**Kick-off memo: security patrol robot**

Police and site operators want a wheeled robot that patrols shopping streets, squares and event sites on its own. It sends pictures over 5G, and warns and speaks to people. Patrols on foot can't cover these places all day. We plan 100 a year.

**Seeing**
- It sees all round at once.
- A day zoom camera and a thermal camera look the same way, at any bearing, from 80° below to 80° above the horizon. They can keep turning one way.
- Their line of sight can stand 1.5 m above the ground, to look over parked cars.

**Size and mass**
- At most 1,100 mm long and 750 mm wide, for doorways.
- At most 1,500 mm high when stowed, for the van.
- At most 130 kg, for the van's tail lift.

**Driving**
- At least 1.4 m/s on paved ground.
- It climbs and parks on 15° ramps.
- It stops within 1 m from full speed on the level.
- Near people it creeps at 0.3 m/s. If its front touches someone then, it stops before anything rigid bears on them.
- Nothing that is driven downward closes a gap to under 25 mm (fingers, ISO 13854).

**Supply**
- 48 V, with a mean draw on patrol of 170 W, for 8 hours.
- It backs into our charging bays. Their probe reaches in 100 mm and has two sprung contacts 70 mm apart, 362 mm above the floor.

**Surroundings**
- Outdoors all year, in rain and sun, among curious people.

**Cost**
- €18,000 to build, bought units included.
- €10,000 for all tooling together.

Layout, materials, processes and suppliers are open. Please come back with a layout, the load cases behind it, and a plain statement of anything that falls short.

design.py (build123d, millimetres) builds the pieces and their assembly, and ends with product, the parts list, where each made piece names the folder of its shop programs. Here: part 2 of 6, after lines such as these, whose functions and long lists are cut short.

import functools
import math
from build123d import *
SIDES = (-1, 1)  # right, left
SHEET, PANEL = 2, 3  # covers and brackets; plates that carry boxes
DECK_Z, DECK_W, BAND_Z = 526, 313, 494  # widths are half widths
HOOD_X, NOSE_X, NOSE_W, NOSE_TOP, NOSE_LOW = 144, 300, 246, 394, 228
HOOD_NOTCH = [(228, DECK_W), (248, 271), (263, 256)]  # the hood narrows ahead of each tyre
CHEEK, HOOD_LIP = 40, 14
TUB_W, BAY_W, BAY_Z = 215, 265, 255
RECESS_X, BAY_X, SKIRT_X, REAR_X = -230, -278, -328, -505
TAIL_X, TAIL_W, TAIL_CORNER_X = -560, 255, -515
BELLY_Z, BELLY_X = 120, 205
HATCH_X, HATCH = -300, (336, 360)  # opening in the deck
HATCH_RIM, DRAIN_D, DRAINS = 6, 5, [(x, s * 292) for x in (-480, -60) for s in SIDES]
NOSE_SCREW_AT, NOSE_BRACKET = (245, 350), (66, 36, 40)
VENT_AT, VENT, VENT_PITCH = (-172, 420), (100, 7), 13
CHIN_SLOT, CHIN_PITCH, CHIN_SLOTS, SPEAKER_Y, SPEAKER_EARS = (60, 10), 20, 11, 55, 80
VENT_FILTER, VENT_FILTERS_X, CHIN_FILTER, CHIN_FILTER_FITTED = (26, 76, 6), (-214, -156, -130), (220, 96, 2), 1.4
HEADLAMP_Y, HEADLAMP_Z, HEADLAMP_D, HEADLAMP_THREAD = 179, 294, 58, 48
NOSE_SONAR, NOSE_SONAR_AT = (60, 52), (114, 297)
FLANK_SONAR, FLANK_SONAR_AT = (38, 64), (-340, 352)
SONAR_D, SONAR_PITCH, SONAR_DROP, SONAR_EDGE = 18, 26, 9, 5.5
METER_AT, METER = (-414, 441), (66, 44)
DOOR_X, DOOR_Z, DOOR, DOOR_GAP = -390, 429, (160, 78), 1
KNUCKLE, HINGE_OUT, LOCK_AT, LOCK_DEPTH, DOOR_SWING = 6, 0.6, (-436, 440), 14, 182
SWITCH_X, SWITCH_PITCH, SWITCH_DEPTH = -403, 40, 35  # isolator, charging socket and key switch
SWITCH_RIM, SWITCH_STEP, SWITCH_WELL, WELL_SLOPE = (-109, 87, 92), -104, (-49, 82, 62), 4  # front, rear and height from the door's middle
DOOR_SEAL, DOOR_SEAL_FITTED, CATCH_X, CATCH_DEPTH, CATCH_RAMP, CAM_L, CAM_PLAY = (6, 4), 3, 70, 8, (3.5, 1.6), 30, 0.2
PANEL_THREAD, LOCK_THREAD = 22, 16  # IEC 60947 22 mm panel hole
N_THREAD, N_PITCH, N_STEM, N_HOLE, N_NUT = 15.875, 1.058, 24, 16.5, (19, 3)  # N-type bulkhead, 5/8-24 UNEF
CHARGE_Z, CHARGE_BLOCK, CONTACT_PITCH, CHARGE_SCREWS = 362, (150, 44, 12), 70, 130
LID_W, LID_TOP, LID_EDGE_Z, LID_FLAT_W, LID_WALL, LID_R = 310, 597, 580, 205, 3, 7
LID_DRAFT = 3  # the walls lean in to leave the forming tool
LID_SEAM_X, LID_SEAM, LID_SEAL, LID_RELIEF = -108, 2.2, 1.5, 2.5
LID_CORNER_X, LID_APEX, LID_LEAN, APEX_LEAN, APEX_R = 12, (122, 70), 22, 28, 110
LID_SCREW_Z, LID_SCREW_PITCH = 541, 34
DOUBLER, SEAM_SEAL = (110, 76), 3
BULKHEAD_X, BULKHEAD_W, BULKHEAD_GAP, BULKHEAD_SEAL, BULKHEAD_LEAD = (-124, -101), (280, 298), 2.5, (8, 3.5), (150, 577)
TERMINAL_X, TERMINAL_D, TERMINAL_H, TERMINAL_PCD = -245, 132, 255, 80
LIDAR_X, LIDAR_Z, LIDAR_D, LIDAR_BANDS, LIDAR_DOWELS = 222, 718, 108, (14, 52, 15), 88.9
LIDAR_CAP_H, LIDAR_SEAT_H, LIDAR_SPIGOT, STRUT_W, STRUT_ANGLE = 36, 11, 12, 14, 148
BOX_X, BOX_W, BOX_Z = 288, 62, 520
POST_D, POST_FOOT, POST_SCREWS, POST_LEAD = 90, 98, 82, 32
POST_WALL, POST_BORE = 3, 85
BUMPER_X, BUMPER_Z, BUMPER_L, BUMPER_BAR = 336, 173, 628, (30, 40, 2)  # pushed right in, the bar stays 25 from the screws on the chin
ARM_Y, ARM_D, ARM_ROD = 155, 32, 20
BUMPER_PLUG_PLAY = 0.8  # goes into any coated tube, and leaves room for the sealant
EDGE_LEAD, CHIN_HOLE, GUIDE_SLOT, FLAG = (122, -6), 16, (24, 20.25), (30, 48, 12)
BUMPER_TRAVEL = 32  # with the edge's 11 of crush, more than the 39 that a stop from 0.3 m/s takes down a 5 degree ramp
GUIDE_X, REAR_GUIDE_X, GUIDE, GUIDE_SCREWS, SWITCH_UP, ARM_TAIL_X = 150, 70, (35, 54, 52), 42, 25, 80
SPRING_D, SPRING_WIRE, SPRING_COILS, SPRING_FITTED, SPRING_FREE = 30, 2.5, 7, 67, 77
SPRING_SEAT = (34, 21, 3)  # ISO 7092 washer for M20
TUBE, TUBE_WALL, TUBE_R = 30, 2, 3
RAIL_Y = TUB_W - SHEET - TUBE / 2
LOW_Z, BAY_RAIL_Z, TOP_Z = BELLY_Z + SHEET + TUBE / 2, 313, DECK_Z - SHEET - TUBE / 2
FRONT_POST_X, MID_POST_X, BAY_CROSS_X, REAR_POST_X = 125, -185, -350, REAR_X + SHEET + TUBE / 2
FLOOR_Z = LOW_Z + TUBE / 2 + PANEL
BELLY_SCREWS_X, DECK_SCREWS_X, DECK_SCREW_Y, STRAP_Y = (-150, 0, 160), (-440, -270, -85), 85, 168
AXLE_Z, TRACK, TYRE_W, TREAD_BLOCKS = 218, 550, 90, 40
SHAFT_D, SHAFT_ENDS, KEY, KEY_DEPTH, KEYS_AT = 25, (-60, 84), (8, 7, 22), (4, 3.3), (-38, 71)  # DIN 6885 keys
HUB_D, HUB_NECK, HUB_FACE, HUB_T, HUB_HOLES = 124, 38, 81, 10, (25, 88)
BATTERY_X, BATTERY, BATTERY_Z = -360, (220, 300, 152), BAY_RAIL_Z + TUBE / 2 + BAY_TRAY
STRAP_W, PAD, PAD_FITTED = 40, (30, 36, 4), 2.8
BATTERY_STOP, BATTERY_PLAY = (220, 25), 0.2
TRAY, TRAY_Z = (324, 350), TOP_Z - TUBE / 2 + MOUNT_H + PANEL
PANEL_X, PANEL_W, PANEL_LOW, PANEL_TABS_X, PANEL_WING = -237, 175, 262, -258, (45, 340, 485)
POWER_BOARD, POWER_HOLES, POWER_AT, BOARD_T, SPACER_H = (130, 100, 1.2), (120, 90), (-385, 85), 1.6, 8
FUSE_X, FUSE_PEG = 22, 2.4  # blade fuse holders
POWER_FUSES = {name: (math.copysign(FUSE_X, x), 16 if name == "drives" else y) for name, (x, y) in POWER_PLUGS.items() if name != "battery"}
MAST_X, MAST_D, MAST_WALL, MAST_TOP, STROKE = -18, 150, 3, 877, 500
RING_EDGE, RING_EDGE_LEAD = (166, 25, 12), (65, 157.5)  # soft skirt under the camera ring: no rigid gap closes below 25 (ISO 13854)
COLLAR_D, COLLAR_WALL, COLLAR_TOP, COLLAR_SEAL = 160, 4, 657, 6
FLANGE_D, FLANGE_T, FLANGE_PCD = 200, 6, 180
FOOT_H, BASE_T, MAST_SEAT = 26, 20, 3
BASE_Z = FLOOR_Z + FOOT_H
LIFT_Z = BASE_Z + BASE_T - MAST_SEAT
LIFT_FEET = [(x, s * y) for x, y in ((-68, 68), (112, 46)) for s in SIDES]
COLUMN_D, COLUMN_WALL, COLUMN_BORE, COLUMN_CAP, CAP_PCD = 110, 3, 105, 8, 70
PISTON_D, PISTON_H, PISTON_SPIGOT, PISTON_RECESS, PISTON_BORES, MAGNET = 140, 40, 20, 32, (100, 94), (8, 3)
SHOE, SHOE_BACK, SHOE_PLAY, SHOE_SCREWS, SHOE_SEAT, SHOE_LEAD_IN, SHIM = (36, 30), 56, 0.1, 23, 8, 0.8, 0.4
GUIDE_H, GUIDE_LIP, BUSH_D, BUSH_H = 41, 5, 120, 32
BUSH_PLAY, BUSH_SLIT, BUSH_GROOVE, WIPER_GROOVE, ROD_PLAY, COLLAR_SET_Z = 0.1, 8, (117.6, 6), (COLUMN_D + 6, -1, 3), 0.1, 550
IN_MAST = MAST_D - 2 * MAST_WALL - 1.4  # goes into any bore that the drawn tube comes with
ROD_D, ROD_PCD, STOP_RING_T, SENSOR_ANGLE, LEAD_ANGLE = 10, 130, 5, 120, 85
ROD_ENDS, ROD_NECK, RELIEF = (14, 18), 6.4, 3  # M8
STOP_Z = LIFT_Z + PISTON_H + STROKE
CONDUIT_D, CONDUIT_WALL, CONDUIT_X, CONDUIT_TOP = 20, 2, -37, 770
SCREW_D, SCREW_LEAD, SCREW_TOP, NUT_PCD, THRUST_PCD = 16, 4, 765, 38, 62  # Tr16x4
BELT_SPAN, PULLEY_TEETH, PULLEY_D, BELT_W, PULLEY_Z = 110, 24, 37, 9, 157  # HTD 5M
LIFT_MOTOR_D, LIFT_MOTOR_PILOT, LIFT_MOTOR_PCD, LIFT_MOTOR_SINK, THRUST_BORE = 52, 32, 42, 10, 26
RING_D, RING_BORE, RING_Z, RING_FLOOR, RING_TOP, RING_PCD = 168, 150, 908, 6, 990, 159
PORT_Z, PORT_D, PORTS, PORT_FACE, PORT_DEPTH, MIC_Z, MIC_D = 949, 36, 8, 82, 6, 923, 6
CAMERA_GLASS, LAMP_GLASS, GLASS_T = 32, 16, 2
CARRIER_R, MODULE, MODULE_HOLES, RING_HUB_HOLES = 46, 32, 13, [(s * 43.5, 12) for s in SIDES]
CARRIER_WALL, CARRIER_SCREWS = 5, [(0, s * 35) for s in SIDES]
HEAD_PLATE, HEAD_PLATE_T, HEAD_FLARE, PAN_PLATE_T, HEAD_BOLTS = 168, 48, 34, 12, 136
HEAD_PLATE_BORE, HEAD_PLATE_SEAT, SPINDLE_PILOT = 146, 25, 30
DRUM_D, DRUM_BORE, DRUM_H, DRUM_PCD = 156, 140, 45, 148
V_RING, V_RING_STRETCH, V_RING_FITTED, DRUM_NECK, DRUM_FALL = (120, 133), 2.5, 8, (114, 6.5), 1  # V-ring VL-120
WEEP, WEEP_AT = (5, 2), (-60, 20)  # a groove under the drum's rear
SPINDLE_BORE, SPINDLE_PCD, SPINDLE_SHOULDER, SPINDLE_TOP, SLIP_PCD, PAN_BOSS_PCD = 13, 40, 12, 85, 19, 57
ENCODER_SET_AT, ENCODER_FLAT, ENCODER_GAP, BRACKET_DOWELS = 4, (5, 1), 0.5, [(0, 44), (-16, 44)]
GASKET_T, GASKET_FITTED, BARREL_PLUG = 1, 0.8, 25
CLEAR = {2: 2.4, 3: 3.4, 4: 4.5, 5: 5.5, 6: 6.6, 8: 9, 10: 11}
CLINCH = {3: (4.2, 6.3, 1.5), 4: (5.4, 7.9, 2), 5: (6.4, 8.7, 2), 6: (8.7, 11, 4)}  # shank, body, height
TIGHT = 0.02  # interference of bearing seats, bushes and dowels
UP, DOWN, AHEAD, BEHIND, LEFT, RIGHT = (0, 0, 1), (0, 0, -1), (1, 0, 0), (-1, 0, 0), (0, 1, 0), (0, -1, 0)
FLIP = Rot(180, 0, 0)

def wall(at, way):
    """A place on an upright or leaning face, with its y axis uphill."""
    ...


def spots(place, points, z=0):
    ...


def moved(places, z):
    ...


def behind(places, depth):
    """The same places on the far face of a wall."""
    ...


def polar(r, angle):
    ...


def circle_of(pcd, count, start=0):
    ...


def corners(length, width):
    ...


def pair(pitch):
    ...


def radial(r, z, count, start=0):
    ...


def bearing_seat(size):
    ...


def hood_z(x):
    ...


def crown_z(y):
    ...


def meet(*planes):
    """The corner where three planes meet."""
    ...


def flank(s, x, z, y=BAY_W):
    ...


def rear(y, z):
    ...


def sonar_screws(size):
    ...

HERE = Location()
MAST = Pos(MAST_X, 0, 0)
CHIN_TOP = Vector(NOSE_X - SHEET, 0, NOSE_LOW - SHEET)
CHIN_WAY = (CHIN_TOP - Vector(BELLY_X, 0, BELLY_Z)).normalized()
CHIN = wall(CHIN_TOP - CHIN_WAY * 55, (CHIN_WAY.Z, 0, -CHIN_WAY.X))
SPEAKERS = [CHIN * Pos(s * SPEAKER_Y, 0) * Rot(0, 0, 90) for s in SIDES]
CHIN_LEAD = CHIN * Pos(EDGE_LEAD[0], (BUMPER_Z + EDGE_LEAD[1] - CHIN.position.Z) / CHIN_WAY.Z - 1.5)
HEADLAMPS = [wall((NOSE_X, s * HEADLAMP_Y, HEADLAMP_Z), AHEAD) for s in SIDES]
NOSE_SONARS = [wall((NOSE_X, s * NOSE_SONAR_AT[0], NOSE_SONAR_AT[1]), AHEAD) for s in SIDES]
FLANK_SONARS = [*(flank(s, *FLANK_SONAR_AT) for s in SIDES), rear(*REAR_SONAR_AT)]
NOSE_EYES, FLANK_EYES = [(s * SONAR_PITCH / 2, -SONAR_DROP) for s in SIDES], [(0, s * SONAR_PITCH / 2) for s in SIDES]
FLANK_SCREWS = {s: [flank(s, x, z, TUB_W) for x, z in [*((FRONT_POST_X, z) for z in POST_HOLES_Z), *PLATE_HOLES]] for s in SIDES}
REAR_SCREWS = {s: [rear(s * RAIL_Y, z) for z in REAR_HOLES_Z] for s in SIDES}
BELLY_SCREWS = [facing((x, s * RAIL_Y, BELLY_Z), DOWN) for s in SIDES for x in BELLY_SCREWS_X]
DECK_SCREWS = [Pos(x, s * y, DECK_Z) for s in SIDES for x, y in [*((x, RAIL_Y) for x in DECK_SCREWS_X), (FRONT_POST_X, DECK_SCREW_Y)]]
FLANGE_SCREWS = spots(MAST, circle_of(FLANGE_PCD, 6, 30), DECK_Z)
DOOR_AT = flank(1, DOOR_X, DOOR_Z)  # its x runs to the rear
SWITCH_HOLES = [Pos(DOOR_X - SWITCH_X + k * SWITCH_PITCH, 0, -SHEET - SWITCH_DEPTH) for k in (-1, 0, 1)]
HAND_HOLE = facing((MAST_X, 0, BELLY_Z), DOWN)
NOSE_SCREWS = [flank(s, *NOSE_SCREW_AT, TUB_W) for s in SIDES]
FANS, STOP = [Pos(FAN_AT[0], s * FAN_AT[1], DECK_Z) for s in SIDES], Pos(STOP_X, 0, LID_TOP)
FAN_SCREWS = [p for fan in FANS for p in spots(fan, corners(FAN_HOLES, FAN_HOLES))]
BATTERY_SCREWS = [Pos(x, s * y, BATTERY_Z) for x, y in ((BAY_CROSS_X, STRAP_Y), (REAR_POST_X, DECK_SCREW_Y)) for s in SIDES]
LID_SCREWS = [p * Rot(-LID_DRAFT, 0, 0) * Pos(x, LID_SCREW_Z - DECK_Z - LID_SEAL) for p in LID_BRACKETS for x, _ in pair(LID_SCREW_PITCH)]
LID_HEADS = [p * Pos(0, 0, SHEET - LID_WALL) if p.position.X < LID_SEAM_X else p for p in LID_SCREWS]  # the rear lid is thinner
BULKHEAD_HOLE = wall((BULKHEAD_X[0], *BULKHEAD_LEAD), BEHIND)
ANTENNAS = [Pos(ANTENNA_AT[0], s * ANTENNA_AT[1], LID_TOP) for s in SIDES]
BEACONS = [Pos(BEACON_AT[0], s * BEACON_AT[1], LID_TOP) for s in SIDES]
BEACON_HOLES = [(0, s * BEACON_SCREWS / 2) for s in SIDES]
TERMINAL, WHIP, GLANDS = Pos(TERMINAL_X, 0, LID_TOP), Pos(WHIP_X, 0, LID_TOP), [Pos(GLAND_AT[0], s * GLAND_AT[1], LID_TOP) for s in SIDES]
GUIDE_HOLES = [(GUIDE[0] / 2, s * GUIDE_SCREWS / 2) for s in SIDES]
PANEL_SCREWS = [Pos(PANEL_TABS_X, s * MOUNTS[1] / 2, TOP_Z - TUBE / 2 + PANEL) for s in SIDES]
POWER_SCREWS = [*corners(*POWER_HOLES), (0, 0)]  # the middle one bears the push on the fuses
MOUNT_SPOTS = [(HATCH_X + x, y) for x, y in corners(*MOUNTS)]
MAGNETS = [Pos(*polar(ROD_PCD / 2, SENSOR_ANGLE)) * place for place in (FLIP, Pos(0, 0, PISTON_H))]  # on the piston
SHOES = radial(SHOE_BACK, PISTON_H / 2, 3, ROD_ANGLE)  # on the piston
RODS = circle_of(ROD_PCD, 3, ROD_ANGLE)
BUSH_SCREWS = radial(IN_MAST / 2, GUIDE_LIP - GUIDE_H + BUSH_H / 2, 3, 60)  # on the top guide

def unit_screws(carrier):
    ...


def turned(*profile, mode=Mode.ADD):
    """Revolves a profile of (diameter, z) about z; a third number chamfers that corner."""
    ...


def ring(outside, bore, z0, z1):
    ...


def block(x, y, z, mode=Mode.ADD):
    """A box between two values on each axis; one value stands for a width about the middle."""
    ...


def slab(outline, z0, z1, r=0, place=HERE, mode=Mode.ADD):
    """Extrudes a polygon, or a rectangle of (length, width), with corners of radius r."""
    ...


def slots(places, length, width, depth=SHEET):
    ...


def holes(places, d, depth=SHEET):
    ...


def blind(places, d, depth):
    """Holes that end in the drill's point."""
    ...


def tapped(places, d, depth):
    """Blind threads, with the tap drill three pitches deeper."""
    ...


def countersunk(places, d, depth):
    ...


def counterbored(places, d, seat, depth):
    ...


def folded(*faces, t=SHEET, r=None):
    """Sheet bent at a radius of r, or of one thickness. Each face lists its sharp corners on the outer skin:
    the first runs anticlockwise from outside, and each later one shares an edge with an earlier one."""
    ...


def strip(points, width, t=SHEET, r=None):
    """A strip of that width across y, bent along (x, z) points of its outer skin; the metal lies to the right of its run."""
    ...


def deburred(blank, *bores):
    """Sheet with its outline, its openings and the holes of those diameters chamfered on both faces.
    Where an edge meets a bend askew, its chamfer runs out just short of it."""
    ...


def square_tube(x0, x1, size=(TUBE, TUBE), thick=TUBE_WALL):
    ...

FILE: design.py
# Battery and electronics


def make_battery_strap():
    half, top = BATTERY[1] / 2 + 1 + SHEET, BATTERY[2] + PAD_FITTED + SHEET
    with BuildPart() as strap:
        strip([(-STRAP_Y - 11, SHEET), (-half, SHEET), (-half, top), (half, top), (half, SHEET), (STRAP_Y + 11, SHEET)], STRAP_W)
        holes(spots(HERE, pair(2 * STRAP_Y), SHEET), CLEAR[5])
    return strap.part


def make_battery_pad():
    with BuildPart() as pad:
        slab(PAD[:2], -PAD[2], 0, 4)
    return pad.part


def make_battery_stop():
    """Screwed down behind the pack, once that has been slid in."""
    face, low = BATTERY_X - BATTERY[0] / 2 - BATTERY_PLAY, BATTERY_Z
    with BuildPart() as stop:
        strip([(face, low + BATTERY_STOP[1]), (face, low), (REAR_POST_X - 12, low)], BATTERY_STOP[0])
        holes(moved(BATTERY_SCREWS[2:], SHEET), CLEAR[5])
    return stop.part


def make_electronics_tray():
    with BuildPart() as tray:
        slab(TRAY, TRAY_Z - PANEL, TRAY_Z, 8, Pos(HATCH_X, 0))
        for size, x, y in (((40, 280), HATCH_X + TRAY[0] / 2, 0), *(((90, 34), -380, s * TRAY[1] / 2) for s in SIDES)):  # cable ways
            slab(size, TRAY_Z - PANEL, TRAY_Z, 6, Pos(x, y), Mode.SUBTRACT)
        holes(spots(HERE, MOUNT_SPOTS, TRAY_Z), CLEAR[5], PANEL)
        holes(unit_screws("tray"), CLINCH[4][0], PANEL)
        holes(spots(Pos(*POWER_AT), POWER_SCREWS, TRAY_Z), 3, PANEL)
    return tray.part


def make_drive_panel():
    """Hangs from two tabs and lifts out through the hatch; its wings keep spray from the vents off the drives."""
    top, lip, (reach, low, high) = TOP_Z - TUBE / 2 + PANEL, PANEL_W - PANEL, PANEL_WING
    with BuildPart() as panel:
        folded(
            [(PANEL_X, s * PANEL_W, z) for s, z in ((-1, PANEL_LOW), (1, PANEL_LOW), (1, top), (-1, top))],
            [(x, s * lip, top) for s, x in ((-1, PANEL_X), (1, PANEL_X), (1, PANEL_TABS_X - 14), (-1, PANEL_TABS_X - 14))],
            *([(PANEL_X + x, s * PANEL_W, z) for x, z in ((0, low), (0, high), (reach, high), (reach, low))] for s in SIDES),
            t=PANEL,
        )
        holes(PANEL_SCREWS, CLEAR[5], PANEL)
        holes(unit_screws("panel"), CLINCH[4][0], PANEL)
    return panel.part


def make_power_board():
    t = POWER_BOARD[2]  # the fuse holders take 1.5 at most
    with BuildPart() as board:
        slab(POWER_BOARD[:2], 0, t)
        holes(spots(HERE, POWER_SCREWS, t), 3.2, t)
        holes(spots(HERE, POWER_FUSES.values(), t), FUSE_PEG, t)
    return board.part


# Body panels, drawn where they sit


def sonar_holes(place, size, eyes):
    holes(spots(place, eyes), SONAR_D + 2)
    holes(spots(place, sonar_screws(size)), CLINCH[3][0])


def nose_blank():
    """Deck, hood and front in one sheet, with a band folded down each side."""
    deck = [(HOOD_X, DECK_W), (TAIL_CORNER_X, DECK_W), (TAIL_X, TAIL_W)]
    hood = [(HOOD_X, DECK_W), *HOOD_NOTCH, (NOSE_X, NOSE_W)]
    tip, knee = HOOD_NOTCH[0][0], HOOD_X - 12
    hood_up = Vector(DECK_Z - NOSE_TOP, 0, NOSE_X - HOOD_X).normalized()

    def lip(s, first, last):
        """Stiffens one edge of the notch, and stops short of its neighbours."""
        a, b = (Vector(x, s * y, hood_z(x)) for x, y in (first, last))
        along, down = (b - a).normalized(), -hood_up * HOOD_LIP
        a, b = a + along * (6 if first == hood[1] else 1.5), b - along * (12 if last == hood[-1] else 1.5)
        return [a, b, b + down - along * 2, a + down + along * 2]

    with BuildPart() as nose:
        folded(
            [(x, s * y, DECK_Z) for s in (1, -1) for x, y in deck[::s]],
            [(x, s * y, hood_z(x)) for s in (1, -1) for x, y in hood[::s]],
            [(NOSE_X, s * NOSE_W, z) for s, z in ((1, NOSE_TOP), (-1, NOSE_TOP), (-1, NOSE_LOW), (1, NOSE_LOW))],
            *([(x, s * DECK_W, z) for x, z in ((HOOD_X - 0.5, DECK_Z), (TAIL_CORNER_X + 20, DECK_Z), (TAIL_CORNER_X + 85, BAND_Z), (knee - 0.5, BAND_Z))] for s in SIDES),
            *([(x, s * DECK_W, z) for x, z in ((HOOD_X + 0.5, hood_z(HOOD_X + 0.5)), (tip, hood_z(tip)), (tip - 49, hood_z(tip)), (knee + 0.5, BAND_Z - 0.5))] for s in SIDES),
            *([(x, s * NOSE_W, z) for x, z in ((NOSE_X, NOSE_TOP - 5), (NOSE_X, NOSE_LOW), (NOSE_X - CHEEK, NOSE_LOW - 45), (NOSE_X - CHEEK, NOSE_TOP - 5))] for s in SIDES),
            *(lip(s, *edge) for s in SIDES for edge in zip(hood[1:], hood[2:])),
        )
        slab(HATCH, DECK_Z - 3, DECK_Z + 1, 15, Pos(HATCH_X, 0), Mode.SUBTRACT)
        holes([MAST * Pos(0, 0, DECK_Z)], COLLAR_D - 2 * COLLAR_WALL)
        holes(FLANGE_SCREWS, CLINCH[6][0])
        holes(DECK_SCREWS, CLEAR[5])
        holes(unit_screws("deck"), CLINCH[4][0])
        holes(spots(HERE, DRAINS, DECK_Z), DRAIN_D)
        slots([p for fan in FANS for p in spots(fan, [(0, k * 9.5) for k in (-1, 0, 1)])], 30, 7)  # air comes in under the tail
        holes(FAN_SCREWS, CLEAR[3])
        holes([wall((LIDAR_X, 0, hood_z(LIDAR_X)), hood_up)], 44)  # lidar cable
        holes(HEADLAMPS, HEADLAMP_THREAD + 0.5)
        for place in NOSE_SONARS:
            sonar_holes(place, NOSE_SONAR, NOSE_EYES)
    return nose.part


def make_nose():
    return deburred(nose_blank(), DRAIN_D)


def make_nose_bracket():
    """Ties the front of the nose to a flank. Its origin is in their corner, with z pointing at the flank."""
    along, across, height = NOSE_BRACKET
    with BuildPart() as bracket:
        strip([(-along, 0), (0, 0), (0, -across)], height)
        holes([Pos(NOSE_SCREW_AT[0] - NOSE_X + SHEET, 0)], CLINCH[5][0])
    return bracket.part


def make_vent_filter():
    with BuildPart() as pad:
        slab(VENT_FILTER[:2], 0, VENT_FILTER[2], 2)
    return pad.part


def make_chin_filter():
    """Open-cell foam behind the grille, clamped by the loudspeakers."""
    with BuildPart() as pad:
        slab(CHIN_FILTER[:2], -CHIN_FILTER[2], 0, 6)
        holes(spots(HERE, corners(2 * SPEAKER_Y, SPEAKER_EARS)), CLEAR[4], CHIN_FILTER[2])
    return pad.part


def skirt_z(x):
    return BELLY_Z + (x + BELLY_X) * (BAY_Z - BELLY_Z) / (SKIRT_X + BELLY_X)


def flank_sheet(s):
    top, front, inside = DECK_Z - SHEET, NOSE_X - SHEET - 1, RAIL_Y - 12
    folded(
        [(x, s * TUB_W, z) for x, z in [(RECESS_X, skirt_z(RECESS_X)), (-BELLY_X, BELLY_Z), (BELLY_X, BELLY_Z), (front, NOSE_LOW - 3), (front, hood_z(front) - 4), (HOOD_X - 3, top), (RECESS_X, top)][::-s]],
        [(x, s * y, z) for x, y, z in ((RECESS_X, TUB_W, skirt_z(RECESS_X)), (RECESS_X, TUB_W, top), (BAY_X, BAY_W, top), (BAY_X, BAY_W, skirt_z(BAY_X)))],
        [(x, s * BAY_W, z) for x, z in ((BAY_X, skirt_z(BAY_X)), (BAY_X, top), (REAR_X, top), (REAR_X, BAY_Z), (SKIRT_X, BAY_Z))],
        [(REAR_X, s * y, z) for y, z in ((BAY_W, BAY_Z), (BAY_W, top), (inside, top), (inside, BAY_Z))],
    )
    holes([flank(s, 0, AXLE_Z, TUB_W)], HUB_D + 6)
    holes([*FLANK_SCREWS[s], *moved(REAR_SCREWS[s], -SHEET), NOSE_SCREWS[s > 0]], CLEAR[5])
    sonar_holes(flank(s, *FLANK_SONAR_AT), FLANK_SONAR, FLANK_EYES)


def right_flank_blank():
    with BuildPart() as side:
        flank_sheet(-1)
        holes([flank(-1, *METER_AT)], PANEL_THREAD + 0.5)
    return side.part


def make_right_flank():
    return deburred(right_flank_blank())


def left_flank_blank():
    with BuildPart() as side:
        flank_sheet(1)
        slab(DOOR, -3, 1, 1, DOOR_AT, Mode.SUBTRACT)
        slots(spots(flank(1, *VENT_AT, TUB_W), [(0, k * VENT_PITCH) for k in range(-2, 3)]), *VENT)
    return side.part


def make_left_flank():
    return deburred(left_flank_blank())


def make_door():
    with BuildPart() as door:
        slab((DOOR[0] - KNUCKLE - 1.5 * DOOR_GAP, DOOR[1] - 2 * DOOR_GAP), -SHEET, 0, 1, Pos((KNUCKLE - DOOR_GAP / 2) / 2, 0))
        holes([Pos(DOOR_X - LOCK_AT[0], LOCK_AT[1] - DOOR_Z)], LOCK_THREAD + 0.3)
    return door.part


def between(front, rear, height):
    return [(x + (front + rear) / 2, y) for x, y in (corners(rear - front, height)[k] for k in (0, 2, 3, 1))]


def make_switch_panel():
    """A closed box, bonded all round the door's opening. Its step takes the hinge and the seal, its well slopes so that
    rain runs out, the lock's cam draws the door in up a ramp behind its ledge, and the rib on that is the door's stop."""
    (front, rear, height), step, floor = SWITCH_WELL, -SHEET - DOOR_SEAL_FITTED, -SHEET - SWITCH_DEPTH
    with BuildPart() as box:
        slab(between(*SWITCH_RIM), -CATCH_DEPTH, -SHEET, 4)
        with BuildSketch(Plane.XY.offset(-CATCH_DEPTH), mode=Mode.PRIVATE) as well:
            Polygon(*between(*SWITCH_WELL), align=None)
            fillet(well.vertices(), 5)
        extrude(offset(well.sketch, PANEL, mode=Mode.PRIVATE), -CATCH_DEPTH - floor + PANEL, DOWN, taper=WELL_SLOPE)
        extrude(well.sketch, -CATCH_DEPTH - floor, DOWN, taper=WELL_SLOPE, mode=Mode.SUBTRACT)
        slab(between(SWITCH_STEP, DOOR[0] / 2, DOOR[1]), step, -SHEET, 1, mode=Mode.SUBTRACT)
        slab(between(front, CATCH_X, height), -CATCH_DEPTH, step, 5, mode=Mode.SUBTRACT)
        block((CATCH_X, CATCH_X + SHEET), height - 12, (step, -SHEET))
        with BuildSketch(Plane.XZ) as ramp:
            Polygon((CATCH_X, -CATCH_DEPTH), (CATCH_X + CATCH_RAMP[0], -CATCH_DEPTH), (CATCH_X, CATCH_RAMP[1] - CATCH_DEPTH), align=None)
        extrude(ramp.sketch, height / 2 - 5, both=True, mode=Mode.SUBTRACT)
        holes(SWITCH_HOLES, PANEL_THREAD + 0.5, PANEL)
    return box.part


def belly_blank():
    wide, bay = TUB_W - SHEET - 0.5, BAY_W - SHEET - 3
    slope = [(-BELLY_X, wide), (RECESS_X - 2, wide), (BAY_X - 4, bay), (SKIRT_X, bay)]
    with BuildPart() as belly:
        folded(
            [(x * BELLY_X, y * wide, BELLY_Z) for x, y in ((-1, -1), (-1, 1), (1, 1), (1, -1))],
            [(x, s * wide, z) for s, x, z in ((1, BELLY_X, BELLY_Z), (-1, BELLY_X, BELLY_Z), (-1, CHIN_TOP.X, CHIN_TOP.Z), (1, CHIN_TOP.X, CHIN_TOP.Z))],
            [(x, s * y, skirt_z(x)) for s in (1, -1) for x, y in slope[::s]],
            [(SKIRT_X, s * bay, z) for s, z in ((1, BAY_Z), (-1, BAY_Z), (-1, BAY_RAIL_Z + TUBE / 2 - 1), (1, BAY_RAIL_Z + TUBE / 2 - 1))],
        )
        for s in SIDES:
            slab((TUBE + 2, TUBE + 2), -5, 5, 2, wall((SKIRT_X, s * RAIL_Y, BAY_RAIL_Z), BEHIND), Mode.SUBTRACT)
        holes(BELLY_SCREWS, CLEAR[5])
        slots([CHIN * Pos((k - CHIN_SLOTS // 2) * CHIN_PITCH, 0) * Rot(0, 0, 90) for k in range(CHIN_SLOTS)], *CHIN_SLOT)
        holes([p for speaker in SPEAKERS for p in spots(speaker, pair(SPEAKER_EARS))], CLEAR[4])
        slots([CHIN * Pos(s * ARM_Y, (BUMPER_Z - CHIN.position.Z) / CHIN_WAY.Z - 1) * Rot(0, 0, 90) for s in SIDES], 54, ARM_D + 8)
        holes([CHIN_LEAD], CHIN_HOLE)
        holes([HAND_HOLE], BARREL_PLUG)  # a hexagon key winds the lift by hand through it
    return belly.part


def make_belly():
    return deburred(belly_blank())


def rear_wall_blank():
    """Carries a sonar and the charging contacts"""
    with BuildPart() as back:
        slab((2 * (BAY_W - 2 * SHEET), DECK_Z - SHEET - BAY_Z), -SHEET, 0, 2, rear(0, (DECK_Z - SHEET + BAY_Z) / 2))
        holes(REAR_SCREWS[-1] + REAR_SCREWS[1], CLEAR[5])
        holes(spots(rear(0, CHARGE_Z), pair(CONTACT_PITCH)), 28)
        holes(spots(rear(0, CHARGE_Z), pair(CHARGE_SCREWS)), CLINCH[4][0])
        sonar_holes(FLANK_SONARS[2], FLANK_SONAR, FLANK_EYES)
    return back.part


def make_rear_wall():
    return deburred(rear_wall_blank())


def make_charging_block():
    with BuildPart() as pad:
        slab(CHARGE_BLOCK[:2], 0, CHARGE_BLOCK[2], 8)
        holes(spots(HERE, pair(CONTACT_PITCH), CHARGE_BLOCK[2]), 8.2, CHARGE_BLOCK[2])
        holes(spots(HERE, pair(CHARGE_SCREWS), CHARGE_BLOCK[2]), CLEAR[4], CHARGE_BLOCK[2])
    return pad.part


def make_charging_contact():
    with BuildPart() as contact:
        turned((0, -26), (8, -26, 0.8), (8, 0), (30, 0), (30, 4, 1.5), (0, 4))
    return contact.part


def sonar_plate(size, eyes):
    with BuildPart() as plate:
        slab(size, 0, SHEET, 4)
        holes(spots(HERE, eyes, SHEET), SONAR_D + 0.2)
        holes(spots(HERE, sonar_screws(size), SHEET), CLEAR[3])
    return plate.part


def make_nose_sonar_plate():
    return sonar_plate(NOSE_SONAR, NOSE_EYES)


def make_flank_sonar_plate():
    return sonar_plate(FLANK_SONAR, FLANK_EYES)


# Lids


def lid_plan():
    half = [LID_APEX, (LID_CORNER_X, LID_W), (TAIL_CORNER_X, LID_W), (TAIL_X, TAIL_W - 2)]
    return [Vector(x, s * y, DECK_Z + LID_SEAL) for s in (1, -1) for x, y in half[::s]]


def lid_walls():
    """The planes of the walls, from the left of the prow round the tail."""
    plan, leans = lid_plan(), [LID_LEAN, *[LID_DRAFT] * 5, LID_LEAN, APEX_LEAN]
    return [Plane(a, z_dir=(b - a).cross(Vector(UP)).normalized() * across + Vector(UP) * rise) for a, b, lean in zip(plan, plan[1:] + plan[:1], leans) for across, rise in [polar(1, lean)]]


def lid_crown(s):
    return Plane((0, s * LID_FLAT_W, LID_TOP), z_dir=(0, s * (LID_TOP - LID_EDGE_Z), LID_W - LID_FLAT_W))


@functools.cache
def lid_form(inset=0, low=DECK_Z + LID_SEAL):
    """Both lids as one solid: crowned top, drafted walls and a blunt prow round the mast."""
    with BuildPart() as lid:
        block((TAIL_X - 50, HOOD_X + 50), 2 * LID_W + 100, (low, LID_TOP - inset))
        for s in SIDES:
            split(bisect_by=lid_crown(s).offset(-inset), keep=Keep.BOTTOM)
        fillet([e for e in lid.edges().group_by(Axis.Z)[-1] if abs(e.tangent_at().X) > 0.9], 160 - inset)
        for plane in lid_walls():
            split(bisect_by=plane.offset(-inset), keep=Keep.BOTTOM)
        uprights = lambda: [e for e in lid.edges() if abs(e.tangent_at().Z) > 0.5]
        fillet([e for e in uprights() if e.center().X > LID_CORNER_X + 30], APEX_R - inset)
        fillet([e for e in uprights() if e.center().X < LID_CORNER_X + 10 and abs(e.center().Y) > LID_FLAT_W], 2 * LID_R - inset)
        tops = [f for f in lid.faces() if f.normal_at().Z > 0.9]
        fillet([e for f in tops for e in f.edges() if sum(any(e.is_same(o) for o in g.edges()) for g in tops) == 1], LID_R - inset)
    return lid.part


def make_front_lid():
    """Plastic, so that the satellite receiver sees through it."""
    with BuildPart() as lid:
        add(lid_form())
        add(lid_form(LID_WALL, DECK_Z - 20), mode=Mode.SUBTRACT)
        split(bisect_by=Plane((LID_SEAM_X + LID_SEAM / 2, 0, 0), z_dir=AHEAD))
        holes([p for p in LID_SCREWS if p.position.X > LID_SEAM_X], CLEAR[4], LID_WALL + 1)
        holes([MAST * Pos(0, 0, LID_TOP)], COLLAR_D + 2, LID_WALL + 1)
    return lid.part


def rear_lid_blank():
    """Folded sheet. Its corner seams are welded shut and dressed; the beads are left off"""
    walls = [plane.offset(SHEET - LID_WALL) for plane in lid_walls()]
    top, foot, seam, tail = Plane.XY.offset(LID_TOP), Plane.XY.offset(DECK_Z + LID_SEAL), Plane.YZ.offset(LID_SEAM_X - LID_SEAM / 2), walls[3]
    crease = lambda s, gap=0: Plane((0, s * (LID_FLAT_W + gap), 0), z_dir=LEFT)
    flap = lambda plane, roof, a, b: [meet(plane, *edge) for edge in ((roof, a), (roof, b), (foot, b), (foot, a))]
    relieved = lambda plane, roof, a, b: [meet(plane, *edge) for edge in ((roof, a.offset(-LID_RELIEF)), (roof, b.offset(-LID_RELIEF)), (roof.offset(-3 * LID_RELIEF), b), (foot, b), (foot, a), (roof.offset(-3 * LID_RELIEF), a))]
    faces = [[meet(top, crease(s), end) for s, end in ((-1, seam), (1, seam), (1, tail), (-1, tail))], flap(tail, top, *(crease(s, -0.5) for s in SIDES))]
    for s in SIDES:
        roof, side, corner = lid_crown(s), walls[3 - 2 * s], walls[3 - s]
        rim = [crease(s), seam, side, corner, tail]
        faces += [[meet(roof, rim[k - 1], plane) for k, plane in enumerate(rim)], flap(side, roof, seam, corner.offset(-1)), relieved(corner, roof, side.offset(-1), tail.offset(-1)), flap(tail, roof, corner.offset(-1), crease(s, 0.5))]
    with BuildPart() as lid:
        folded(*faces)
        holes([p for p in LID_HEADS if p.position.X < LID_SEAM_X], CLEAR[4], SHEET + 1)
        holes(ANTENNAS, N_HOLE)
        holes([STOP], PANEL_THREAD + 0.5)
        holes([WHIP, *GLANDS, *BEACONS], 12.5)
        holes([*(p for beacon in BEACONS for p in spots(beacon, BEACON_HOLES)), *spots(TERMINAL, circle_of(TERMINAL_PCD, 3))], CLEAR[4])
    return lid.part


def make_rear_lid():
    return deburred(rear_lid_blank())


def bulkhead_top(y):
    return crown_z(y) - SHEET - BULKHEAD_GAP


def make_seam_bulkhead():
    """Carries the rear lid's open edge. Its flange reaches under the seam, and sheds what drips through on to the drained deck ahead"""
    (web, lip), (foot, end) = BULKHEAD_X, BULKHEAD_W
    half = [(foot, DECK_Z), (end, DECK_Z + 19), *((y, bulkhead_top(y)) for y in (end, LID_FLAT_W))]
    spans = [(0.5 - LID_FLAT_W, LID_FLAT_W - 0.5), *((s * (LID_FLAT_W + 0.5), s * end) for s in SIDES)]
    with BuildPart() as bulkhead:
        folded([(web, s * y, z) for s in SIDES for y, z in half[::-s]], *([(x, y, bulkhead_top(y)) for x, y in ((web, a), (web, b), (lip, b), (lip, a))] for a, b in spans))
        holes([BULKHEAD_HOLE], 10)
    return bulkhead.part


def make_flashing_ring():
    """Bonded under the front lid and stretched over the collar"""
    with BuildPart() as flashing:
        ring(COLLAR_D + 14, COLLAR_D - 1.6, -SHEET, 0)
    return flashing.part

def make_antenna_doubler():
    """Spreads a knock on the antenna over the lid."""
    with BuildPart() as plate:
        slab(DOUBLER, -PANEL, 0, 12)
        holes([HERE], N_HOLE, PANEL)
    return plate.part


def make_lid_bracket():
    """Its origin is on the lid's outer edge, with x pointing inward."""
    lean = math.tan(math.radians(LID_DRAFT))
    inner = lambda z: (LID_WALL / math.cos(math.radians(LID_DRAFT)) + z * lean, z)
    with BuildPart() as bracket:
        strip([(26, -LID_SEAL), inner(-LID_SEAL), inner(23)], LID_SCREW_PITCH + 18)
        holes([Rot(0, LID_DRAFT, 0) * wall((LID_WALL, y, LID_SCREW_Z - DECK_Z - LID_SEAL), BEHIND) for y, _ in pair(LID_SCREW_PITCH)], CLINCH[4][0])
    return bracket.part


# Lidar stand


def make_lidar_box():
    """Stands on the hood: a top with the front and two sides folded down."""
    slope = (NOSE_X - HOOD_X) / (DECK_Z - NOSE_TOP)
    back, front, low = HOOD_X + (DECK_Z - BOX_Z + SHEET) * slope, BOX_X - SHEET - 0.6, hood_z(BOX_X - SHEET)
    toe = back + 8
    with BuildPart() as box:
        folded(
            [(x, y, BOX_Z) for x, y in ((back, -BOX_W), (BOX_X, -BOX_W), (BOX_X, BOX_W), (back, BOX_W))],
            [(BOX_X, s * BOX_W, z) for s, z in ((-1, BOX_Z), (1, BOX_Z), (1, low), (-1, low))],
            *([(x, s * BOX_W, z) for x, z in ((toe, BOX_Z), (front, BOX_Z), (front, hood_z(front)), (toe, hood_z(toe)))] for s in SIDES),
        )
        holes([Pos(LIDAR_X, 0, BOX_Z)], 44)
        holes(spots(Pos(LIDAR_X, 0, BOX_Z), corners(POST_SCREWS, POST_SCREWS)), CLINCH[4][0])
    return box.part


def make_lidar_foot():
    with BuildPart() as foot:
        slab((POST_FOOT, POST_FOOT), 0, SHEET, 8)
        holes([Pos(0, 0, SHEET)], 60)
        holes(spots(HERE, corners(POST_SCREWS, POST_SCREWS), SHEET), CLEAR[4])
    return foot.part


def make_lidar_post():
    height = LIDAR_Z - LIDAR_SEAT_H - BOX_Z - SHEET
    with BuildPart() as post:
        ring(POST_D, POST_D - 2 * POST_WALL, -height, 0)
        holes([HERE], POST_BORE, LIDAR_SPIGOT + 2)
        holes(radial(POST_D / 2, -LIDAR_SPIGOT / 2, 3, -30), CLEAR[3], POST_WALL + 1)
        holes(radial(POST_D / 2, -POST_LEAD, 1, 180), 10, POST_WALL + 1)  # cable
    return post.part


def make_lidar_seat():
    spigot = POST_BORE - 0.2
    with BuildPart() as seat:
        turned((0, 0), (68, 0), (68, -LIDAR_SPIGOT), (spigot, -LIDAR_SPIGOT, 1), (spigot, 0), (LIDAR_D + 2, 0, 1.5), (LIDAR_D + 2, LIDAR_SEAT_H, 0.5), (0, LIDAR_SEAT_H))
        holes([Pos(0, 0, LIDAR_SEAT_H)], 6.8, LIDAR_SEAT_H)  # 1/4-20 mounting screw
        blind(spots(HERE, pair(LIDAR_DOWELS), LIDAR_SEAT_H), 4 - TIGHT, 7)
        holes(radial(spigot / 2, -LIDAR_SPIGOT / 2, 3, -30), 3, 9)
    return seat.part


def make_lidar_cap():
    """Sun cap over the lidar's top, with two struts down its back."""
    outside, bore, ledge = LIDAR_D + 6, LIDAR_D + 0.5, LIDAR_BANDS[2]
    with BuildPart() as cap:
        turned((bore, 0), (outside, 0), (outside, LIDAR_CAP_H), (0, LIDAR_CAP_H), (0, LIDAR_CAP_H - 3), (bore - 4, LIDAR_CAP_H - 3), (bore - 4, ledge), (bore, ledge))
        fillet(cap.edges().group_by(Axis.Z)[-1], 3)
        with BuildSketch() as struts:
            with Locations(*[Rot(0, 0, s * STRUT_ANGLE) * Pos(outside / 2, 0) for s in SIDES]):
                Rectangle(12, STRUT_W)
            Circle(outside / 2, mode=Mode.INTERSECT)
            Circle(bore / 2, mode=Mode.SUBTRACT)
        extrude(struts.sketch, -sum(LIDAR_BANDS[:2]))
    return cap.part


# Bumper


def make_bumper_bar():
    deep, high, thick = BUMPER_BAR
    with BuildPart() as bar:
        square_tube(-BUMPER_L / 2, BUMPER_L / 2, (high, deep), thick)
        holes(spots(HERE, pair(2 * ARM_Y), deep / 2), 15, thick)
        holes(spots(FLIP, pair(2 * ARM_Y), deep / 2), CLEAR[8], thick)
        holes([Pos(*EDGE_LEAD, deep / 2)], 6, deep)
    return bar.part


def make_bumper_plug():
    deep, high, thick = BUMPER_BAR
    with BuildPart() as plug:
        slab((high, deep), 0, 6, TUBE_R)
        fillet(plug.edges().group_by(Axis.Z)[-1], 2.5)
        slab((high - 2 * thick - BUMPER_PLUG_PLAY, deep - 2 * thick - BUMPER_PLUG_PLAY), -12, 0, 2)
        slab((high - 9, deep - 9), -12, 2, 2, mode=Mode.SUBTRACT)
    return plug.part


def make_bumper_arm():
    """Runs in two guides; its origin is at the back of the front one. Its shoulder stops on the spring's steel seat."""
    washer = GUIDE[0] + SPRING_SEAT[2]
    tail, stop, seat, end = ARM_TAIL_X - GUIDE_X, washer + BUMPER_TRAVEL, washer + SPRING_FITTED, BUMPER_X - GUIDE_X
    with BuildPart() as arm:
        turned((0, tail), (ARM_ROD, tail, 1), (ARM_ROD, stop), (24, stop, 0.5), (24, seat), (ARM_D, seat, 0.5), (ARM_D, end, 0.5), (0, end))
        tapped([Pos(0, 0, end)], 8, 16)
        holes(radial(ARM_ROD / 2, -FLAG[2] / 2, 1, 90), 5, ARM_ROD + 1)
    return arm.part


def make_bumper_guide():
    """Its bore is a slot, so that the bar can skew when one end is hit."""
    length, width, height = GUIDE
    with BuildPart() as guide:
        block((0, length), width, (0, height))
        slots([wall((length, 0, BUMPER_Z - FLOOR_Z), AHEAD)], *GUIDE_SLOT, length)
        holes([wall((length, 0, BUMPER_Z - FLOOR_Z + SWITCH_UP), AHEAD)], 8, length)
        holes(spots(HERE, GUIDE_HOLES, height), CLEAR[5], height)
    return guide.part


def make_bumper_flag():
    """Keeps the arm in, and leaves the switch when the bumper is pushed."""
    width, height, length = FLAG
    with BuildPart() as flag:
        block(width, (-width / 2, height - width / 2), (-length, 0))
        holes([HERE], ARM_ROD + 0.1, length)
        holes(radial(height - width / 2, -length / 2, 1, 90), CLEAR[5], height - width / 2)
    return flag.part


def make_bumper_spring():
    with BuildPart() as spring:
        ring(SPRING_D, SPRING_D - 2 * SPRING_WIRE, 0, SPRING_FITTED)
    return spring.part


# Lift: mostly drawn about the mast's axis; the base, conduit, column, mast and collar at the heights where they sit


def make_lift_base():
    top, (seat, width) = BASE_Z + BASE_T, bearing_seat("6201")
    half = [(-84, 84), (40, 84), (146, 54)]
    motor = Pos(BELT_SPAN, 0, top)
    with BuildPart() as base:
        slab([(x, s * y) for s in SIDES for x, y in half[::-s]], BASE_Z, top, 14)
        holes([Pos(0, 0, top)], MAST_D + 0.8, MAST_SEAT)
        holes([Pos(0, 0, LIFT_Z)], seat, width)
        holes([Pos(0, 0, top)], THRUST_BORE, BASE_T)
        holes([motor], LIFT_MOTOR_D + 1, LIFT_MOTOR_SINK)
        holes([motor], LIFT_MOTOR_PILOT + 0.2, BASE_T)
        countersunk(behind(spots(motor, circle_of(LIFT_MOTOR_PCD, 4, 45)), BASE_T), 4, BASE_T)
        holes(spots(HERE, LIFT_FEET, top), CLEAR[6], BASE_T)
        holes(spots(HERE, [*RODS, polar(ROD_PCD / 2, SENSOR_ANGLE)], top), 8, BASE_T)
        holes(spots(HERE, circle_of(THRUST_PCD, 2, 90), top), 4, BASE_T)
        holes(spots(HERE, [polar(ROD_PCD / 2, LEAD_ANGLE)], top), 6, BASE_T)
        holes([Pos(CONDUIT_X, 0, top)], CONDUIT_D + 0.3, BASE_T - 4)
        holes([Pos(CONDUIT_X, 0, top)], CONDUIT_D - 2 * CONDUIT_WALL, BASE_T)
    return base.part


def make_lift_foot():
    with BuildPart() as foot:
        turned((6, 0), (20, 0, 0.5), (20, FOOT_H, 0.5), (6, FOOT_H))
    return foot.part


def make_thrust_retainer():
    with BuildPart() as plate:
        slab((40, THRUST_PCD + 14), 0, SHEET, 10)
        holes([Pos(0, 0, SHEET)], THRUST_BORE)
        holes(spots(HERE, circle_of(THRUST_PCD, 2, 90), SHEET), CLEAR[4])
    return plate.part


def make_tie_rod():
    """Aluminium, like the mast that it clamps."""
    top = STOP_Z - LIFT_Z
    with BuildPart() as rod:
        end = lambda z, s, length: [(ROD_D, z), (ROD_NECK, z), (ROD_NECK, z + s * RELIEF), (8, z + s * RELIEF), (8, z + s * length, 0.8), (0, z + s * length)]
        turned(*end(0, -1, ROD_ENDS[0])[::-1], *end(top, 1, ROD_ENDS[1]))
    return rod.part


def make_stop_ring():
    with BuildPart() as stop:
        ring(IN_MAST, COLUMN_D + 3, -STOP_RING_T, 0)
        holes(spots(HERE, RODS), 8.3, STOP_RING_T)
        holes(spots(HERE, [polar(ROD_PCD / 2, SENSOR_ANGLE)]), 8, STOP_RING_T)
        holes(spots(HERE, [polar(ROD_PCD / 2, LEAD_ANGLE)]), 6, STOP_RING_T)
    return stop.part


def make_tie_post():
    """Ends 1 short of the top guide, so that the screws clamp the mast; its end keeps the guide bush in."""
    length = MAST_TOP + GUIDE_LIP - GUIDE_H - STOP_Z - STOP_RING_T - 1
    with BuildPart() as post:
        turned((0, 0), (12, 0, 0.5), (12, length, 0.5), (0, length))
        tapped([FLIP], 8, 16)
        tapped([Pos(0, 0, length)], 6, 14)
    return post.part


def make_conduit():
    with BuildPart() as conduit:
        ring(CONDUIT_D, CONDUIT_D - 2 * CONDUIT_WALL, BASE_Z + 4, CONDUIT_TOP)
    return conduit.part


def make_piston():
    """Carries three shoes on flats; the lead of the upper switch passes beside one of them."""
    spigot, top, (below, above) = COLUMN_BORE - 0.2, PISTON_H + PISTON_SPIGOT, PISTON_BORES
    flats = moved(SHOES, -SHIM)
    with BuildPart() as piston:
        turned((28.2, PISTON_RECESS), (below, PISTON_RECESS), (below, 0), (PISTON_D, 0, 1), (PISTON_D, PISTON_H, 1), (spigot, PISTON_H), (spigot, top, 1), (above, top), (above, PISTON_H), (28.2, PISTON_H))
        for flat in flats:
            slab((PISTON_D, PISTON_H), 0, PISTON_D / 2, place=flat, mode=Mode.SUBTRACT)
        holes([p for flat in flats for p in spots(flat, pair(SHOE_SCREWS))], 4, 10)
        holes([Pos(CONDUIT_X, 0, top)], CONDUIT_D + 3, top)
        holes(spots(HERE, circle_of(NUT_PCD, 4, 45), PISTON_H), CLEAR[5], PISTON_H)
        holes(MAGNETS, MAGNET[0] + 0.2, MAGNET[1])
        tapped(moved(MAGNETS, -MAGNET[1]), 2, 6)
        holes(radial(spigot / 2, PISTON_H + PISTON_SPIGOT / 2, 3, 30), 3, 7)
    return piston.part


def make_piston_shoe():
    """Drawn about the mast's axis. Its lands slide in the mast and take the column's side load; its slot straddles a tie rod, which keeps the column from turning."""
    (width, height), outside, slot = SHOE, MAST_D - 2 * MAST_WALL - SHOE_PLAY, ROD_D + ROD_PLAY
    low, high = ((PISTON_H + s * height) / 2 for s in SIDES)
    with BuildPart() as shoe:
        turned((0, low), (outside, low, SHOE_LEAD_IN), (outside, high, SHOE_LEAD_IN), (0, high))
        block((SHOE_BACK, MAST_D), width, (low, high), Mode.INTERSECT)
        slots([Pos(ROD_PCD / 2 + ROD_D - 0.5, 0, high)], slot + 2 * ROD_D, slot, height)
        thick = outside / 2 - SHOE_BACK
        counterbored(spots(radial(SHOE_BACK, PISTON_H / 2, 1)[0], pair(SHOE_SCREWS), thick), 4, thick - SHOE_SEAT, thick)
    return shoe.part


def make_shoe_shim():
    """Its thickness is chosen to the measured bore of each mast, so that the shoes keep their play."""
    with BuildPart() as shim:
        slab(SHOE, -SHIM, 0, 2)
        holes(spots(HERE, pair(SHOE_SCREWS)), CLEAR[4], SHIM)
    return shim.part


def make_column():
    with BuildPart() as column:
        ring(COLUMN_D, COLUMN_D - 2 * COLUMN_WALL, LIFT_Z + PISTON_H, RING_Z - COLUMN_CAP)
        holes([Pos(0, 0, LIFT_Z + PISTON_H) * FLIP], COLUMN_BORE, PISTON_SPIGOT + 2)
        countersunk(radial(COLUMN_D / 2, LIFT_Z + PISTON_H + PISTON_SPIGOT / 2, 3, 30), 3, COLUMN_WALL + 1)
    return column.part


def make_column_cap():
    spigot = COLUMN_D - 2 * COLUMN_WALL - 1
    with BuildPart() as cap:
        turned((50, -COLUMN_CAP - 6, 1), (spigot, -COLUMN_CAP - 6, 1), (spigot, -COLUMN_CAP), (COLUMN_D - 1, -COLUMN_CAP), (COLUMN_D - 1, 0, 1), (50, 0, 1))
        holes(spots(HERE, circle_of(CAP_PCD, 4, 45)), 5, COLUMN_CAP + 6)
    return cap.part


def make_mast():
    with BuildPart() as mast:
        ring(MAST_D, MAST_D - 2 * MAST_WALL, LIFT_Z, MAST_TOP)
    return mast.part


def make_top_guide():
    spigot, bore, low, (groove, floor, roof) = IN_MAST, COLUMN_D + 3, GUIDE_LIP - GUIDE_H, WIPER_GROOVE
    with BuildPart() as guide:
        turned((BUSH_D, low, 0.4), (spigot, low, 1), (spigot, 0), (MAST_D, 0), (MAST_D, GUIDE_LIP, 0.5), (bore, GUIDE_LIP, 0.5), (bore, low + BUSH_H), (BUSH_D, low + BUSH_H))
        turned((bore, floor), (groove, floor), (groove, roof), (bore, roof), mode=Mode.SUBTRACT)
        holes(spots(HERE, circle_of(ROD_PCD, 3), GUIDE_LIP), CLEAR[6], GUIDE_H)
        holes(spots(HERE, circle_of(ROD_PCD, 3), GUIDE_LIP), 11, 7)
        holes(BUSH_SCREWS, 5, (spigot - BUSH_D) / 2 + 1)
    return guide.part


def make_guide_bush():
    """Slit, so that three set screws close it on the column's own size, and take up wear."""
    bore, outside, root, (low, high) = COLUMN_D + BUSH_PLAY, BUSH_D - 0.4, BUSH_GROOVE[0], ((BUSH_H + s * BUSH_GROOVE[1]) / 2 for s in SIDES)
    with BuildPart() as bush:
        turned((bore, 0, 0.8), (outside, 0), (outside, low), (root, low), (root, high), (outside, high), (outside, BUSH_H, 0.8), (bore, BUSH_H, 0.8))
        block((0, BUSH_D), BUSH_SLIT, (0, BUSH_H), Mode.SUBTRACT)
    return bush.part


def make_mast_flange():
    with BuildPart() as flange:
        ring(FLANGE_D, MAST_D + 1.2, 0, FLANGE_T)
        holes(spots(HERE, circle_of(FLANGE_PCD, 6, 30), FLANGE_T), CLEAR[6], FLANGE_T)
    return flange.part


def make_collar():
    with BuildPart() as collar:
        ring(COLLAR_D, COLLAR_D - 2 * COLLAR_WALL, DECK_Z + FLANGE_T, COLLAR_TOP)
        holes(radial(COLLAR_D / 2, COLLAR_SET_Z, 3), 5, COLLAR_WALL + 1)  # set screws hold the mast at the deck
    return collar.part


def make_collar_seal():
    """Stretched over the mast."""
    with BuildPart() as seal:
        ring(COLLAR_D, MAST_D - 3.5, 0, COLLAR_SEAL)
    return seal.part


# Camera ring


def make_ring_floor():
    with BuildPart() as floor:
        turned((50, 0, 1), (RING_D, 0, 1), (RING_D, RING_FLOOR), (RING_BORE - 0.2, RING_FLOOR), (RING_BORE - 0.2, RING_FLOOR + 2, 0.5), (50, RING_FLOOR + 2, 1))
        holes(spots(HERE, circle_of(CAP_PCD, 4, 45), RING_FLOOR + 2), CLEAR[5], RING_FLOOR + 2)
        holes(spots(HERE, CARRIER_SCREWS, RING_FLOOR + 2), 3, RING_FLOOR + 2)
        holes([Pos(*polar(*RING_EDGE_LEAD), RING_FLOOR + 2)], 7, RING_FLOOR + 2)
        countersunk(behind(spots(HERE, circle_of(RING_PCD, 4, 22.5)), 0), 3, RING_FLOOR)
    return floor.part


def make_camera_ring():
    low = RING_Z + RING_FLOOR
    with BuildPart() as shell:
        turned((RING_BORE, low, 0.5), (RING_D, low, 0.5), (RING_D, RING_TOP), (RING_BORE, RING_TOP))
        holes(radial(RING_D / 2, PORT_Z, PORTS), PORT_D, 13)
        holes(radial(RING_D / 2, MIC_Z, 1), MIC_D + 0.1, 10)
        tapped(behind(spots(HERE, circle_of(RING_PCD, 4, 22.5), low), 0), 3, 8)
        tapped(spots(HERE, circle_of(RING_PCD, 4, 22.5), RING_TOP), 4, 12)
    return shell.part


def make_camera_carrier():
    """An octagon that holds four cameras and four lamps behind the ports."""
    low, octagon = RING_Z + RING_FLOOR + 2, lambda r: circle_of(2 * r / math.cos(math.pi / PORTS), PORTS, 180 / PORTS)
    faces = radial(CARRIER_R, PORT_Z, PORTS)
    with BuildPart() as carrier:
        slab(octagon(CARRIER_R), low, PORT_Z + 20)
        slab(octagon(CARRIER_R - CARRIER_WALL), low + 4, PORT_Z + 20, mode=Mode.SUBTRACT)
        holes([Pos(0, 0, low + 4)], 50, 4)
        holes(spots(HERE, circle_of(CAP_PCD, 4, 45), low + 4), 10, 4)  # clears the screws that carry the head
        holes(spots(HERE, CARRIER_SCREWS, low + 4), CLEAR[3], 4)
        holes(faces, 14, CARRIER_WALL)
        holes(spots(HERE, RING_HUB_HOLES, PORT_Z + 20), 1.7, 7)
        holes([p for face in faces for p in spots(face, circle_of(2 * MODULE_HOLES, 2, 90))], 1.7, CARRIER_WALL)
    return carrier.part


def port_bezel(glass, mouth, throat):
    with BuildPart() as bezel:
        turned((throat, -PORT_DEPTH), (PORT_D - 0.2, -PORT_DEPTH, 0.5), (PORT_D - 0.2, 0, 0.5), (glass + 0.2, 0), (glass + 0.2, -GLASS_T), (mouth, -GLASS_T), *[(throat, 0.8 - PORT_DEPTH)] * (mouth > throat))
    return bezel.part


def make_port_bezel():
    return port_bezel(LAMP_GLASS, 13, 13)


def make_camera_bezel():
    """Its cone leaves each camera 108 degrees, so that the four views overlap."""
    return port_bezel(CAMERA_GLASS, 29, 16)


def make_head_plate():
    """Flares from the round ring to the square foot of the head."""
    foot = RING_D - 1
    wide = foot + 2 * HEAD_FLARE
    with BuildPart() as plate:
        turned((HEAD_PLATE_BORE, -HEAD_PLATE_T), (foot, -HEAD_PLATE_T), (wide, HEAD_FLARE - HEAD_PLATE_T), (wide, 0), (HEAD_PLATE_BORE, 0))
        slab((HEAD_PLATE, HEAD_PLATE), -HEAD_PLATE_T, 0, 4, mode=Mode.INTERSECT)
        counterbored(spots(HERE, circle_of(RING_PCD, 4, 22.5)), 4, HEAD_PLATE_T - HEAD_PLATE_SEAT, HEAD_PLATE_T)
        tapped(spots(HERE, corners(HEAD_BOLTS, HEAD_BOLTS)), 8, 14)
    return plate.part


# Pan axis


def make_pan_plate():
    with BuildPart() as plate:
        slab((HEAD_PLATE, HEAD_PLATE), -PAN_PLATE_T, 0, 4)
        holes([HERE], SPINDLE_PILOT, PAN_PLATE_T)
        slots([Pos(WEEP_AT[0] - HEAD_PLATE / 4, WEEP_AT[1])], HEAD_PLATE / 2 + WEEP[0], *WEEP)  # drains the drum
        holes(spots(HERE, corners(HEAD_BOLTS, HEAD_BOLTS)), CLEAR[8], PAN_PLATE_T)
        countersunk(behind(spots(HERE, circle_of(SPINDLE_PCD, 4, 45) + circle_of(DRUM_PCD, 4)), PAN_PLATE_T), 4, PAN_PLATE_T)
    return plate.part


def make_pan_drum():
    """Its shoulder sheds water away from the V-ring on its neck."""
    bore, rise = DRUM_NECK
    with BuildPart() as drum:
        turned(
            (DRUM_BORE, 0), (DRUM_D, 0, 0.5), (DRUM_D, DRUM_H - DRUM_FALL), (V_RING[1], DRUM_H), (V_RING[0], DRUM_H), (V_RING[0], DRUM_H + rise, 1),
            (bore, DRUM_H + rise), (bore, DRUM_H - 4), (DRUM_BORE, DRUM_H - 4),
        )
        tapped(behind(spots(HERE, circle_of(DRUM_PCD, 4)), 0), 4, 10)
    return drum.part


def encoder_flat(z):
    """The flat under an encoder ring's set screw."""
    block(SHAFT_D, (-SHAFT_D, ENCODER_FLAT[1] - SHAFT_D / 2), (z - ENCODER_FLAT[0] / 2, z + ENCODER_FLAT[0] / 2), Mode.SUBTRACT)
